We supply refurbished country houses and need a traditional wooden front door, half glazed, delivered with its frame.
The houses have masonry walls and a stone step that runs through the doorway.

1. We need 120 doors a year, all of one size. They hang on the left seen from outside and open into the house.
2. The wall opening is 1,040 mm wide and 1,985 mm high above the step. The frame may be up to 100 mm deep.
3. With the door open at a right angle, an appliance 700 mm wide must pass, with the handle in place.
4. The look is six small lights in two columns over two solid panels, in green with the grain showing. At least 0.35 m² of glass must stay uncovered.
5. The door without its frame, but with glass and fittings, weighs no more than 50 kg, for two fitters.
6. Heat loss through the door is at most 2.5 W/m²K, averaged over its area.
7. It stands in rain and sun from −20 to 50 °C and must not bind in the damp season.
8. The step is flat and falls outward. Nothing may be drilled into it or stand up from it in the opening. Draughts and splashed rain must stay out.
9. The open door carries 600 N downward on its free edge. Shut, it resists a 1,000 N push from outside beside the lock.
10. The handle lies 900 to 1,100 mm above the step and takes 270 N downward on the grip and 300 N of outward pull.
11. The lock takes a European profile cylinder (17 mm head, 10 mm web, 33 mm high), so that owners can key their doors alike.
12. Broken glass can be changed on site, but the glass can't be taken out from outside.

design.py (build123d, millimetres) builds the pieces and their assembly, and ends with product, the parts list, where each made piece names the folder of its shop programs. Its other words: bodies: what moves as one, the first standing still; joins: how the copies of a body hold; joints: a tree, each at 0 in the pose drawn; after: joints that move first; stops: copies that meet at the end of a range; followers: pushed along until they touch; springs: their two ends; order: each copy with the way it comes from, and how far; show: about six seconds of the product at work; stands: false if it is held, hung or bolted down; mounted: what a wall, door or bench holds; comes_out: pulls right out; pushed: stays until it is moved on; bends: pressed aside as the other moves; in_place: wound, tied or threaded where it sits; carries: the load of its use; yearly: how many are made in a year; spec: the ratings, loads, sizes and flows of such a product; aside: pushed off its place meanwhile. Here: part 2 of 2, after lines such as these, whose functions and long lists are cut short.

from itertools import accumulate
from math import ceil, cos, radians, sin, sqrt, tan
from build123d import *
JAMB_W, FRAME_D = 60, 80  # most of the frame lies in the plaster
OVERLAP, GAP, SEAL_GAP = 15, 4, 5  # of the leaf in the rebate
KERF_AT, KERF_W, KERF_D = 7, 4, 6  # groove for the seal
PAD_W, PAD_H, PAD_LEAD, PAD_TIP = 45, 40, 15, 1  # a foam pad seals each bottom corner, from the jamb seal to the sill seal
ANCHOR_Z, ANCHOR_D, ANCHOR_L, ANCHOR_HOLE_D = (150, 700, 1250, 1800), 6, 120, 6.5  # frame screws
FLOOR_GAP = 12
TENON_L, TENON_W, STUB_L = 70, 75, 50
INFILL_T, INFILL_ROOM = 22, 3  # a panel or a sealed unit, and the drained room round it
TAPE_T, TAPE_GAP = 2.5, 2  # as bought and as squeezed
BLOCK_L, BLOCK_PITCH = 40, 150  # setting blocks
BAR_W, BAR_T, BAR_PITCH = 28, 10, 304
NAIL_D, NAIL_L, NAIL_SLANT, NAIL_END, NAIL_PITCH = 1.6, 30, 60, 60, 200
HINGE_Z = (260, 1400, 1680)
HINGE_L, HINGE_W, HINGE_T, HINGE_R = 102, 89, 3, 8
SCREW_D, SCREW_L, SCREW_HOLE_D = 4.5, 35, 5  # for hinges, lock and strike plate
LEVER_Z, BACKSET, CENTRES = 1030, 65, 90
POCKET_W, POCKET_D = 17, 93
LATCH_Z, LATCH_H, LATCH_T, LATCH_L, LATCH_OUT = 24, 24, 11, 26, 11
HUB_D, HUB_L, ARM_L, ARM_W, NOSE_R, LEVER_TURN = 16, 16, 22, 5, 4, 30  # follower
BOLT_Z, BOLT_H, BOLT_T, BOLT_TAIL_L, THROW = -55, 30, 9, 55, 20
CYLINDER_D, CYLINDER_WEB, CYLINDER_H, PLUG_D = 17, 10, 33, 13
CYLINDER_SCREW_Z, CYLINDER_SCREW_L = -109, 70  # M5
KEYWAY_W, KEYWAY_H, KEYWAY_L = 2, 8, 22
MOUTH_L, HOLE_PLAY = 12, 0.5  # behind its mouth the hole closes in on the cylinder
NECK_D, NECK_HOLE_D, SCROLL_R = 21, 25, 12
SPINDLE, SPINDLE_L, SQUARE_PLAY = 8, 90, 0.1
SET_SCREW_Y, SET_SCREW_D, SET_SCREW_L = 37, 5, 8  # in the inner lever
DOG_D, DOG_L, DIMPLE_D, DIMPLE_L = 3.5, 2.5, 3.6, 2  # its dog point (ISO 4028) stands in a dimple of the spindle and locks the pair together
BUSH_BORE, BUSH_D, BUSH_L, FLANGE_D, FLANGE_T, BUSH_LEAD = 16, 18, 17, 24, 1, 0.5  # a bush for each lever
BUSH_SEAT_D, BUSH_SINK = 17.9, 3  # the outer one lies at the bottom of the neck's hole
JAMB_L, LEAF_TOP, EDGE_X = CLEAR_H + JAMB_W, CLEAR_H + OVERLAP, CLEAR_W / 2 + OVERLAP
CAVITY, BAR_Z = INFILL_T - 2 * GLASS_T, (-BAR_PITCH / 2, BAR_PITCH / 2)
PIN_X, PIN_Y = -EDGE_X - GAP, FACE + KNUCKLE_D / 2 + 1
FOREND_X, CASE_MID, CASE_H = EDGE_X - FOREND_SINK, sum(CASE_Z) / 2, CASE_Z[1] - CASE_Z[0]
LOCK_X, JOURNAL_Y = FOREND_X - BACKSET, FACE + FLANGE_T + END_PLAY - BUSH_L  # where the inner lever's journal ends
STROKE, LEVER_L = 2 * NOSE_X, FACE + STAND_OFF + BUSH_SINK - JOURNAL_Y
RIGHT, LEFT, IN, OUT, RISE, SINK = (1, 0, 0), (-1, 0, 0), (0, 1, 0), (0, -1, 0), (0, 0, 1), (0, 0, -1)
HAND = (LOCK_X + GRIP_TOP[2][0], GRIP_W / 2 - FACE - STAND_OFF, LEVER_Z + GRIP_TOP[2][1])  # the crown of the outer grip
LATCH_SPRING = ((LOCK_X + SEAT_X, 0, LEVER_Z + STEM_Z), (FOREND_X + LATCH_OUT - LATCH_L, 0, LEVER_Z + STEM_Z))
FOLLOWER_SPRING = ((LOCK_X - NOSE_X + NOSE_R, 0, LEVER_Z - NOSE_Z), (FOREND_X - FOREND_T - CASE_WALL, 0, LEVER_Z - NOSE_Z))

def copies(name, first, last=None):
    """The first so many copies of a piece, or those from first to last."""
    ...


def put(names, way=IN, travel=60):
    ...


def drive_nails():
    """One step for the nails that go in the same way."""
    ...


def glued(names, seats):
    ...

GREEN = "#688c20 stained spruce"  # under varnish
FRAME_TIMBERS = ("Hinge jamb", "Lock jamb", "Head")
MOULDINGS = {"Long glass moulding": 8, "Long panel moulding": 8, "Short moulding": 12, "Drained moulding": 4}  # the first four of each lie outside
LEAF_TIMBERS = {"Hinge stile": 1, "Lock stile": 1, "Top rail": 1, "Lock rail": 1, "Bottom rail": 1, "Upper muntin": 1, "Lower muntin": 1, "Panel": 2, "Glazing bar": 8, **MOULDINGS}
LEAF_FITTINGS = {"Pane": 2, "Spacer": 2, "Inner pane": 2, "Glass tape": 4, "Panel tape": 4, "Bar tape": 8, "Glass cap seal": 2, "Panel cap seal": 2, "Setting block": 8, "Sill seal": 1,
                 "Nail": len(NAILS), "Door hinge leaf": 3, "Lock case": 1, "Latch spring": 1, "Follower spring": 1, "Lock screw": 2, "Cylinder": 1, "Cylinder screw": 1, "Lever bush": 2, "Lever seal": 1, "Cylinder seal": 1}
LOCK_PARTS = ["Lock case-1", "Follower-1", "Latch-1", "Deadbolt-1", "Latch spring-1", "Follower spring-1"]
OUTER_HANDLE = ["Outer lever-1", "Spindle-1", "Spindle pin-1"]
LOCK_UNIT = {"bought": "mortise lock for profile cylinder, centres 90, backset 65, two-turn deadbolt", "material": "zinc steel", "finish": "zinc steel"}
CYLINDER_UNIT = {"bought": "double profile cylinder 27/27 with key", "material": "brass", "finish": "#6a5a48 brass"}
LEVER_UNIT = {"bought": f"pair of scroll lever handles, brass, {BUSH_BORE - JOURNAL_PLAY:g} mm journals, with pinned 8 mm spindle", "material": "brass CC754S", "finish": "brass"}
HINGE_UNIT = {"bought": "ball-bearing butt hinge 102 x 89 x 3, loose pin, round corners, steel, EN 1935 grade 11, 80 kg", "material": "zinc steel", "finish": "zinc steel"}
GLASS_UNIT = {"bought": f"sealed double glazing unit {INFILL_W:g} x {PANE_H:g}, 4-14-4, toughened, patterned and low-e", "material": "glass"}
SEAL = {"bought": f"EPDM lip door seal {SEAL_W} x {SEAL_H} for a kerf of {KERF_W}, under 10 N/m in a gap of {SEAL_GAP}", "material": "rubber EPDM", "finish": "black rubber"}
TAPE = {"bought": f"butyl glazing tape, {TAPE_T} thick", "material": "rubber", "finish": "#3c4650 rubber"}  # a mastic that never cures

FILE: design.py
CAP_SEAL = {"bought": "MS polymer glazing sealant, gunned", "material": "rubber", "finish": "#6f8490 rubber"}
WOOD_SCREW = {"bought": f"WOOD {SCREW_D}x{SCREW_L}"}
OUTER_SIDES = copies("Long glass moulding", 4) + copies("Long panel moulding", 4)
UPRIGHTS = [f"{timber}-1" for level in ("Upper", "Lower") for timber in ("Hinge stile", f"{level} muntin", f"{level} muntin", "Lock stile")]
OVER, UNDER = ["Top rail-1"] * 2 + ["Lock rail-1"] * 2, ["Lock rail-1"] * 2 + ["Bottom rail-1"] * 2  # the rails of the four fields
TAPES = copies("Glass tape", 4) + copies("Panel tape", 4)

CAP_SEALS = copies("Glass cap seal", 2) + copies("Panel cap seal", 2)
PADS = ["Hinge corner pad-1", "Lock corner pad-1"]
PANES = copies("Pane", 2) + copies("Inner pane", 2)

product = {
    "name": "Half-glazed wooden panel door with frame",
    "yearly": 120,
    "pieces": {
        **{name: {"folder": name.lower().replace(" ", "_"), "material": "plywood" if name == "Panel" else "spruce", "finish": GREEN} for name in (*FRAME_TIMBERS, *LEAF_TIMBERS)},
        "Strike plate": {"folder": "strike_plate", "material": "stainless steel 304", "finish": "stainless steel"},
        "Outer lever": LEVER_UNIT,
        "Inner lever": {**LEVER_UNIT, "threads": [{"male": False, "d": SET_SCREW_D, "pitch": 0.8, "from": [0, -NECK_D / 2, SET_SCREW_Y - JOURNAL_Y], "to": [0, -SPINDLE / 2, SET_SCREW_Y - JOURNAL_Y]}]},
        **dict.fromkeys(("Spindle", "Spindle pin"), {**LEVER_UNIT, "material": "alloy steel 42CrMo4", "finish": "zinc steel"}),
        "Lever bush": {"bought": "flanged plain bush 16 x 18 x 17, flange 24, plastic", "material": "filled pa6 with solid lubricant", "finish": "dark grey plastic", "grams": 1.6},
        "Lever seal": {"bought": f"closed-cell EPDM foam ring {NECK_D - 1} x {NECK_HOLE_D + 1} x {BUSH_SINK - FLANGE_T}", "material": "foam", "finish": "black rubber"},
        "Cylinder seal": {"bought": f"closed-cell EPDM foam seal for a profile cylinder, {MOUTH_L} thick, self-adhesive, cut to shape with 0.5 to squeeze all round", "material": "foam", "finish": "black rubber"},
        **dict.fromkeys(("Pane", "Inner pane"), {**GLASS_UNIT, "finish": "#6a6480 clear"}),
        "Spacer": {**GLASS_UNIT, "material": "aluminium", "finish": "aluminium", "grams": 400},
        "Glass tape": TAPE, "Panel tape": TAPE, "Glass cap seal": CAP_SEAL, "Panel cap seal": CAP_SEAL, "Hinge jamb seal": SEAL, "Lock jamb seal": SEAL, "Head seal": SEAL,
        "Bar tape": {"bought": f"double-sided glazing bar tape {BAR_W} x {TAPE_GAP}, closed-cell foam", "material": "foam", "finish": "black rubber"},
        "Sill seal": {"bought": f"EPDM twin-fin door bottom seal for a kerf of {KERF_W} and a gap of {FLOOR_GAP}", "material": "rubber EPDM", "finish": "black rubber"},
        **{f"{side} corner pad": {"bought": f"self-adhesive wedge corner pad for doors {PAD_W} x {PAD_H} x {thick}, soft EPDM foam with a slick skin", "material": "foam", "finish": "black rubber"}
           for side, thick in (("Hinge", 6), ("Lock", 10))},
        "Setting block": {"bought": f"glazing setting block {BLOCK_L} x {INFILL_T} x {INFILL_ROOM}", "material": "rubber EPDM", "finish": "black rubber"},
        "Nail": {"bought": f"nail {NAIL_D} x {NAIL_L}, lost head 2.4, stainless", "material": "stainless steel 304", "finish": "stainless steel"},
        "Frame hinge leaf": HINGE_UNIT, "Door hinge leaf": HINGE_UNIT, "Hinge pin": HINGE_UNIT,
        **{name[:-2]: LOCK_UNIT for name in LOCK_PARTS},
        "Cylinder": {**CYLINDER_UNIT, "threads": [{"male": False, "d": 5, "pitch": 0.8, "from": [-CYLINDER_WEB / 2, CYLINDER_SCREW_Z, 0], "to": [CYLINDER_WEB / 2, CYLINDER_SCREW_Z, 0]}]},
        "Plug": CYLINDER_UNIT, "Key": {**CYLINDER_UNIT, "finish": "nickel"},
        "Cylinder screw": {"bought": f"ISO10642 M5x{CYLINDER_SCREW_L}", "finish": "zinc steel"},
        "Set screw, thread lock": {"bought": f"socket set screw with dog point ISO 4028 M{SET_SCREW_D} x {SET_SCREW_L}", "material": "stainless steel 304", "finish": "stainless steel",
                                   "threads": [{"male": True, "d": SET_SCREW_D, "pitch": 0.8, "from": [0, 0, 0], "to": [0, 0, DOG_L - SET_SCREW_L]}]},
        "Hinge screw": WOOD_SCREW, "Lock screw": WOOD_SCREW, "Strike screw": WOOD_SCREW,
        "Frame screw": {"bought": f"WOOD {ANCHOR_D}x{ANCHOR_L}"},  # its wall plug and packer are left out
    },
    "bodies": {
        "frame": [f"{name}-1" for name in FRAME_TIMBERS],
        "leaf": [*(c for name, count in {**LEAF_TIMBERS, **LEAF_FITTINGS}.items() for c in copies(name, count)), *copies("Hinge screw", 13, 24)],
        "levers": [*OUTER_HANDLE, "Inner lever-1", "Follower-1", "Set screw, thread lock-1"],
        "latch": ["Latch-1"],
        "plug": ["Plug-1"],
        "key": ["Key-1"],
        "deadbolt": ["Deadbolt-1"],
    },
    "joins": [
        # Tenons are glued on their cheeks; the shoulders and their grooves are closed with elastic end-grain sealer
        *(["Head-1", f"{side} jamb-1", "glue"] for side in ("Hinge", "Lock")),
        *([f"{side} stile-1", f"{level} rail-1", "glue"] for side in ("Hinge", "Lock") for level in ("Top", "Lock", "Bottom")),
        *([f"{m} muntin-1", f"{r} rail-1", "glue"] for m, r in (("Upper", "Top"), ("Upper", "Lock"), ("Lower", "Lock"), ("Lower", "Bottom"))),
        # The outer mouldings are glued to the framing and at their mitres
        *glued(OUTER_SIDES, UPRIGHTS), *glued(copies("Short moulding", 4), OVER), *glued(copies("Drained moulding", 4), UNDER),
        *([side, f"{name}-{k // 2 + 1}", "glue"] for k, side in enumerate(OUTER_SIDES) for name in ("Short moulding", "Drained moulding")),
        # The panels' inner mouldings are glued as well as nailed, against a kick
        *glued(copies("Long panel moulding", 5, 8), UPRIGHTS[4:]), *glued(copies("Short moulding", 9, 12), ["Bottom rail-1", "Lock rail-1"] * 2),
        # A seal's barbed foot grips a plain kerf by friction
        ["Hinge jamb seal-1", "Hinge jamb-1", "snap"], ["Lock jamb seal-1", "Lock jamb-1", "snap"], ["Head seal-1", "Head-1", "snap"], ["Sill seal-1", "Bottom rail-1", "snap"],
        # The frame seal is glued at its mitres
        *(["Head seal-1", f"{side} jamb seal-1", "glue"] for side in ("Hinge", "Lock")),
        # The pads stick in the rebates; on site they and the jambs' feet are bedded in sealant on the step
        *glued(PADS, ["Hinge jamb-1", "Lock jamb-1"]),
        *([bush, "Lock stile-1", "press"] for bush in copies("Lever bush", 2)),
        # Both foam seals are stuck to the wood, so that the cylinder can be changed
        *glued(["Lever seal-1", "Cylinder seal-1"], ["Lock stile-1"] * 2),
        # Tapes and sealant cling to all the glass and wood that they touch, and the blocks sit on a dab of sealant
        *glued(TAPES, PANES + copies("Panel", 2) * 2), *glued(TAPES, copies("Long glass moulding", 8)[::2] + copies("Long panel moulding", 8)[::2]),
        *glued(CAP_SEALS, copies("Drained moulding", 4)), *glued(CAP_SEALS, PANES[:2] + copies("Panel", 2)),
        *glued(copies("Bar tape", 8), copies("Glazing bar", 8)), *glued(copies("Bar tape", 8), [pane for pane in PANES for _ in BAR_Z]),
        *glued(copies("Setting block", 8), [rail for rail in UNDER for _ in range(2)]),
    ],

    "joints": [
        # The hinges fold right back; in the house a wall or floor stop ends the swing sooner
        {"name": "door", "type": "hinge", "on": "frame", "moves": "leaf", "at": [PIN_X, PIN_Y, HINGE_Z[1]], "axis": RISE, "range": [0, 180], "after": {"lever": LEVER_TURN}},
        {"name": "lever", "type": "hinge", "on": "leaf", "moves": "levers", "at": [LOCK_X, 0, LEVER_Z], "axis": OUT, "range": [0, LEVER_TURN]},
        {"name": "latch", "type": "slide", "on": "leaf", "moves": "latch", "at": [FOREND_X, 0, LEVER_Z + LATCH_Z], "axis": LEFT, "range": [0, STROKE]},
        {"name": "key", "type": "hinge", "on": "leaf", "moves": "plug", "at": [LOCK_X, 0, LEVER_Z - CENTRES], "axis": IN, "range": [0, 720]},
        {"name": "key out", "type": "slide", "on": "plug", "moves": "key", "at": [LOCK_X, 0, LEVER_Z - CENTRES], "axis": IN, "range": [0, KEYWAY_L], "comes_out": True},
        {"name": "deadbolt", "type": "slide", "on": "leaf", "moves": "deadbolt", "at": [FOREND_X, 0, LEVER_Z + BOLT_Z], "axis": RIGHT, "range": [0, THROW]},
    ],
    "stops": [{"joint": "lever", "at": turn, "between": ["Follower-1", "Lock case-1"]} for turn in (0, LEVER_TURN)],
    "followers": [{"joint": "latch", "between": ["Latch-1", "Follower-1"], "toward": -1},
                  {"joint": "deadbolt", "between": ["Deadbolt-1", "Plug-1"], "pushed": True}],  # between turns the tumbler blocks it
    "bends": [["Hinge jamb seal-1", "Hinge stile-1"], ["Lock jamb seal-1", "Lock stile-1"],
              *(["Head seal-1", f"{timber}-1"] for timber in ("Top rail", "Hinge stile", "Lock stile"))],
    "springs": [{"copy": "Latch spring-1", "from": ["leaf", LATCH_SPRING[0]], "to": ["latch", LATCH_SPRING[1]]},
                {"copy": "Follower spring-1", "from": ["levers", FOLLOWER_SPRING[0]], "to": ["leaf", FOLLOWER_SPRING[1]]}],

    "order": [
        put("Lock rail-1"), put("Lower muntin-1", SINK), put("Upper muntin-1", RISE), put("Bottom rail-1", SINK), put("Top rail-1", RISE),
        put("Hinge stile-1", LEFT, 2 * TENON_L), put("Lock stile-1", RIGHT, 2 * TENON_L), *(put(copies(name, 4), OUT) for name in MOULDINGS),
        put(TAPES[0:2] + TAPES[4:6]), put(copies("Setting block", 8)), put(copies("Panel", 2)), *(put([f"{name}-{k}" for name in ("Pane", "Spacer", "Inner pane")]) for k in (1, 2)),
        put(TAPES[2:4] + TAPES[6:8]), *(put(copies(name, 5, count)) for name, count in MOULDINGS.items() if count > 4), *drive_nails(),
        {"put": CAP_SEALS, "in_place": "poured"},
        *(put(copies(name, *span), way) for span, way in (((1, 4), OUT), ((5, 8), IN)) for name in ("Bar tape", "Glazing bar")),
        put("Sill seal-1", SINK), put("Lever bush-1", OUT), put("Lever bush-2"),
        put(LOCK_PARTS, RIGHT, POCKET_D + 10), put(copies("Lock screw", 2), RIGHT),
        put(["Cylinder-1", "Plug-1", "Key-1"], IN, 70), put("Cylinder screw-1", RIGHT, 80), put(["Lever seal-1", "Cylinder seal-1"], OUT),
        put(OUTER_HANDLE, OUT, SPINDLE_L), put("Inner lever-1"), put("Set screw, thread lock-1", SINK, 15),
        put(copies("Door hinge leaf", 3), LEFT), put(copies("Hinge screw", 13, 24), LEFT),
        {"group": "frame", "steps": [
            put("Hinge jamb-1"), put("Lock jamb-1"), put("Head-1", RISE, 2 * JAMB_W), put(["Hinge jamb seal-1", "Lock jamb seal-1"]), put("Head seal-1"),
            put("Strike plate-1", LEFT), put(copies("Strike screw", 2), LEFT), put(copies("Frame hinge leaf", 3), RIGHT), put(copies("Hinge screw", 12), RIGHT),
            put(copies("Frame screw", 4), RIGHT, ANCHOR_L), put(copies("Frame screw", 5, 10), LEFT, ANCHOR_L)]},
        # The frame stands in the wall by now, and it is the leaf that is lifted into it with the lever pressed
        {"put": ["@frame"], "path": [[0.5 - GAP, 0, 0], [0, -2 * FRAME_D, 0]], "aside": {"Latch-1": [-LATCH_OUT, 0, 0]}},
        put(copies("Hinge pin", 3), RISE, HINGE_L + 5),
        put(PADS, SINK),  # the fitter tucks them in last, with the leaf open; with it shut their way in is from the foot
    ],
    "show": [{"move": {"lever": LEVER_TURN}, "seconds": 0.6}, {"move": {"door": 80}, "seconds": 1.6}, {"move": {"lever": 0}, "seconds": 0.4},
             {"move": {"lever": LEVER_TURN}, "seconds": 0.4}, {"move": {"door": 0}, "seconds": 1.6}, {"move": {"lever": 0}, "seconds": 0.4},
             {"move": {"key": 720}, "seconds": 1.5}],
    "stands": False,
    "mounted": ["Hinge jamb-1", "Lock jamb-1", *copies("Frame screw", 10)],
    "carries": [{"on": ["Lock stile-1"], "newtons": 600}],  # the vertical load on an outside door's free edge
    "spec": {"use": "outdoor", "celsius": [-20, 50], "size": [None, None, JAMB_L],
             "work": [{"drive": "lever", "by": "hand", "out": "latch", "travel": LATCH_OUT}, {"drive": "key", "by": "finger", "out": "deadbolt", "travel": THROW}],
             "loads": [{"joint": "lever", "newton_metres": 20},
                       {"on": "Outer lever-1", "newtons": 270, "way": SINK, "at": HAND},
                       {"on": "Outer lever-1", "newtons": 300, "way": OUT}, {"on": "Lock stile-1", "newtons": 1000, "way": IN}]},
}
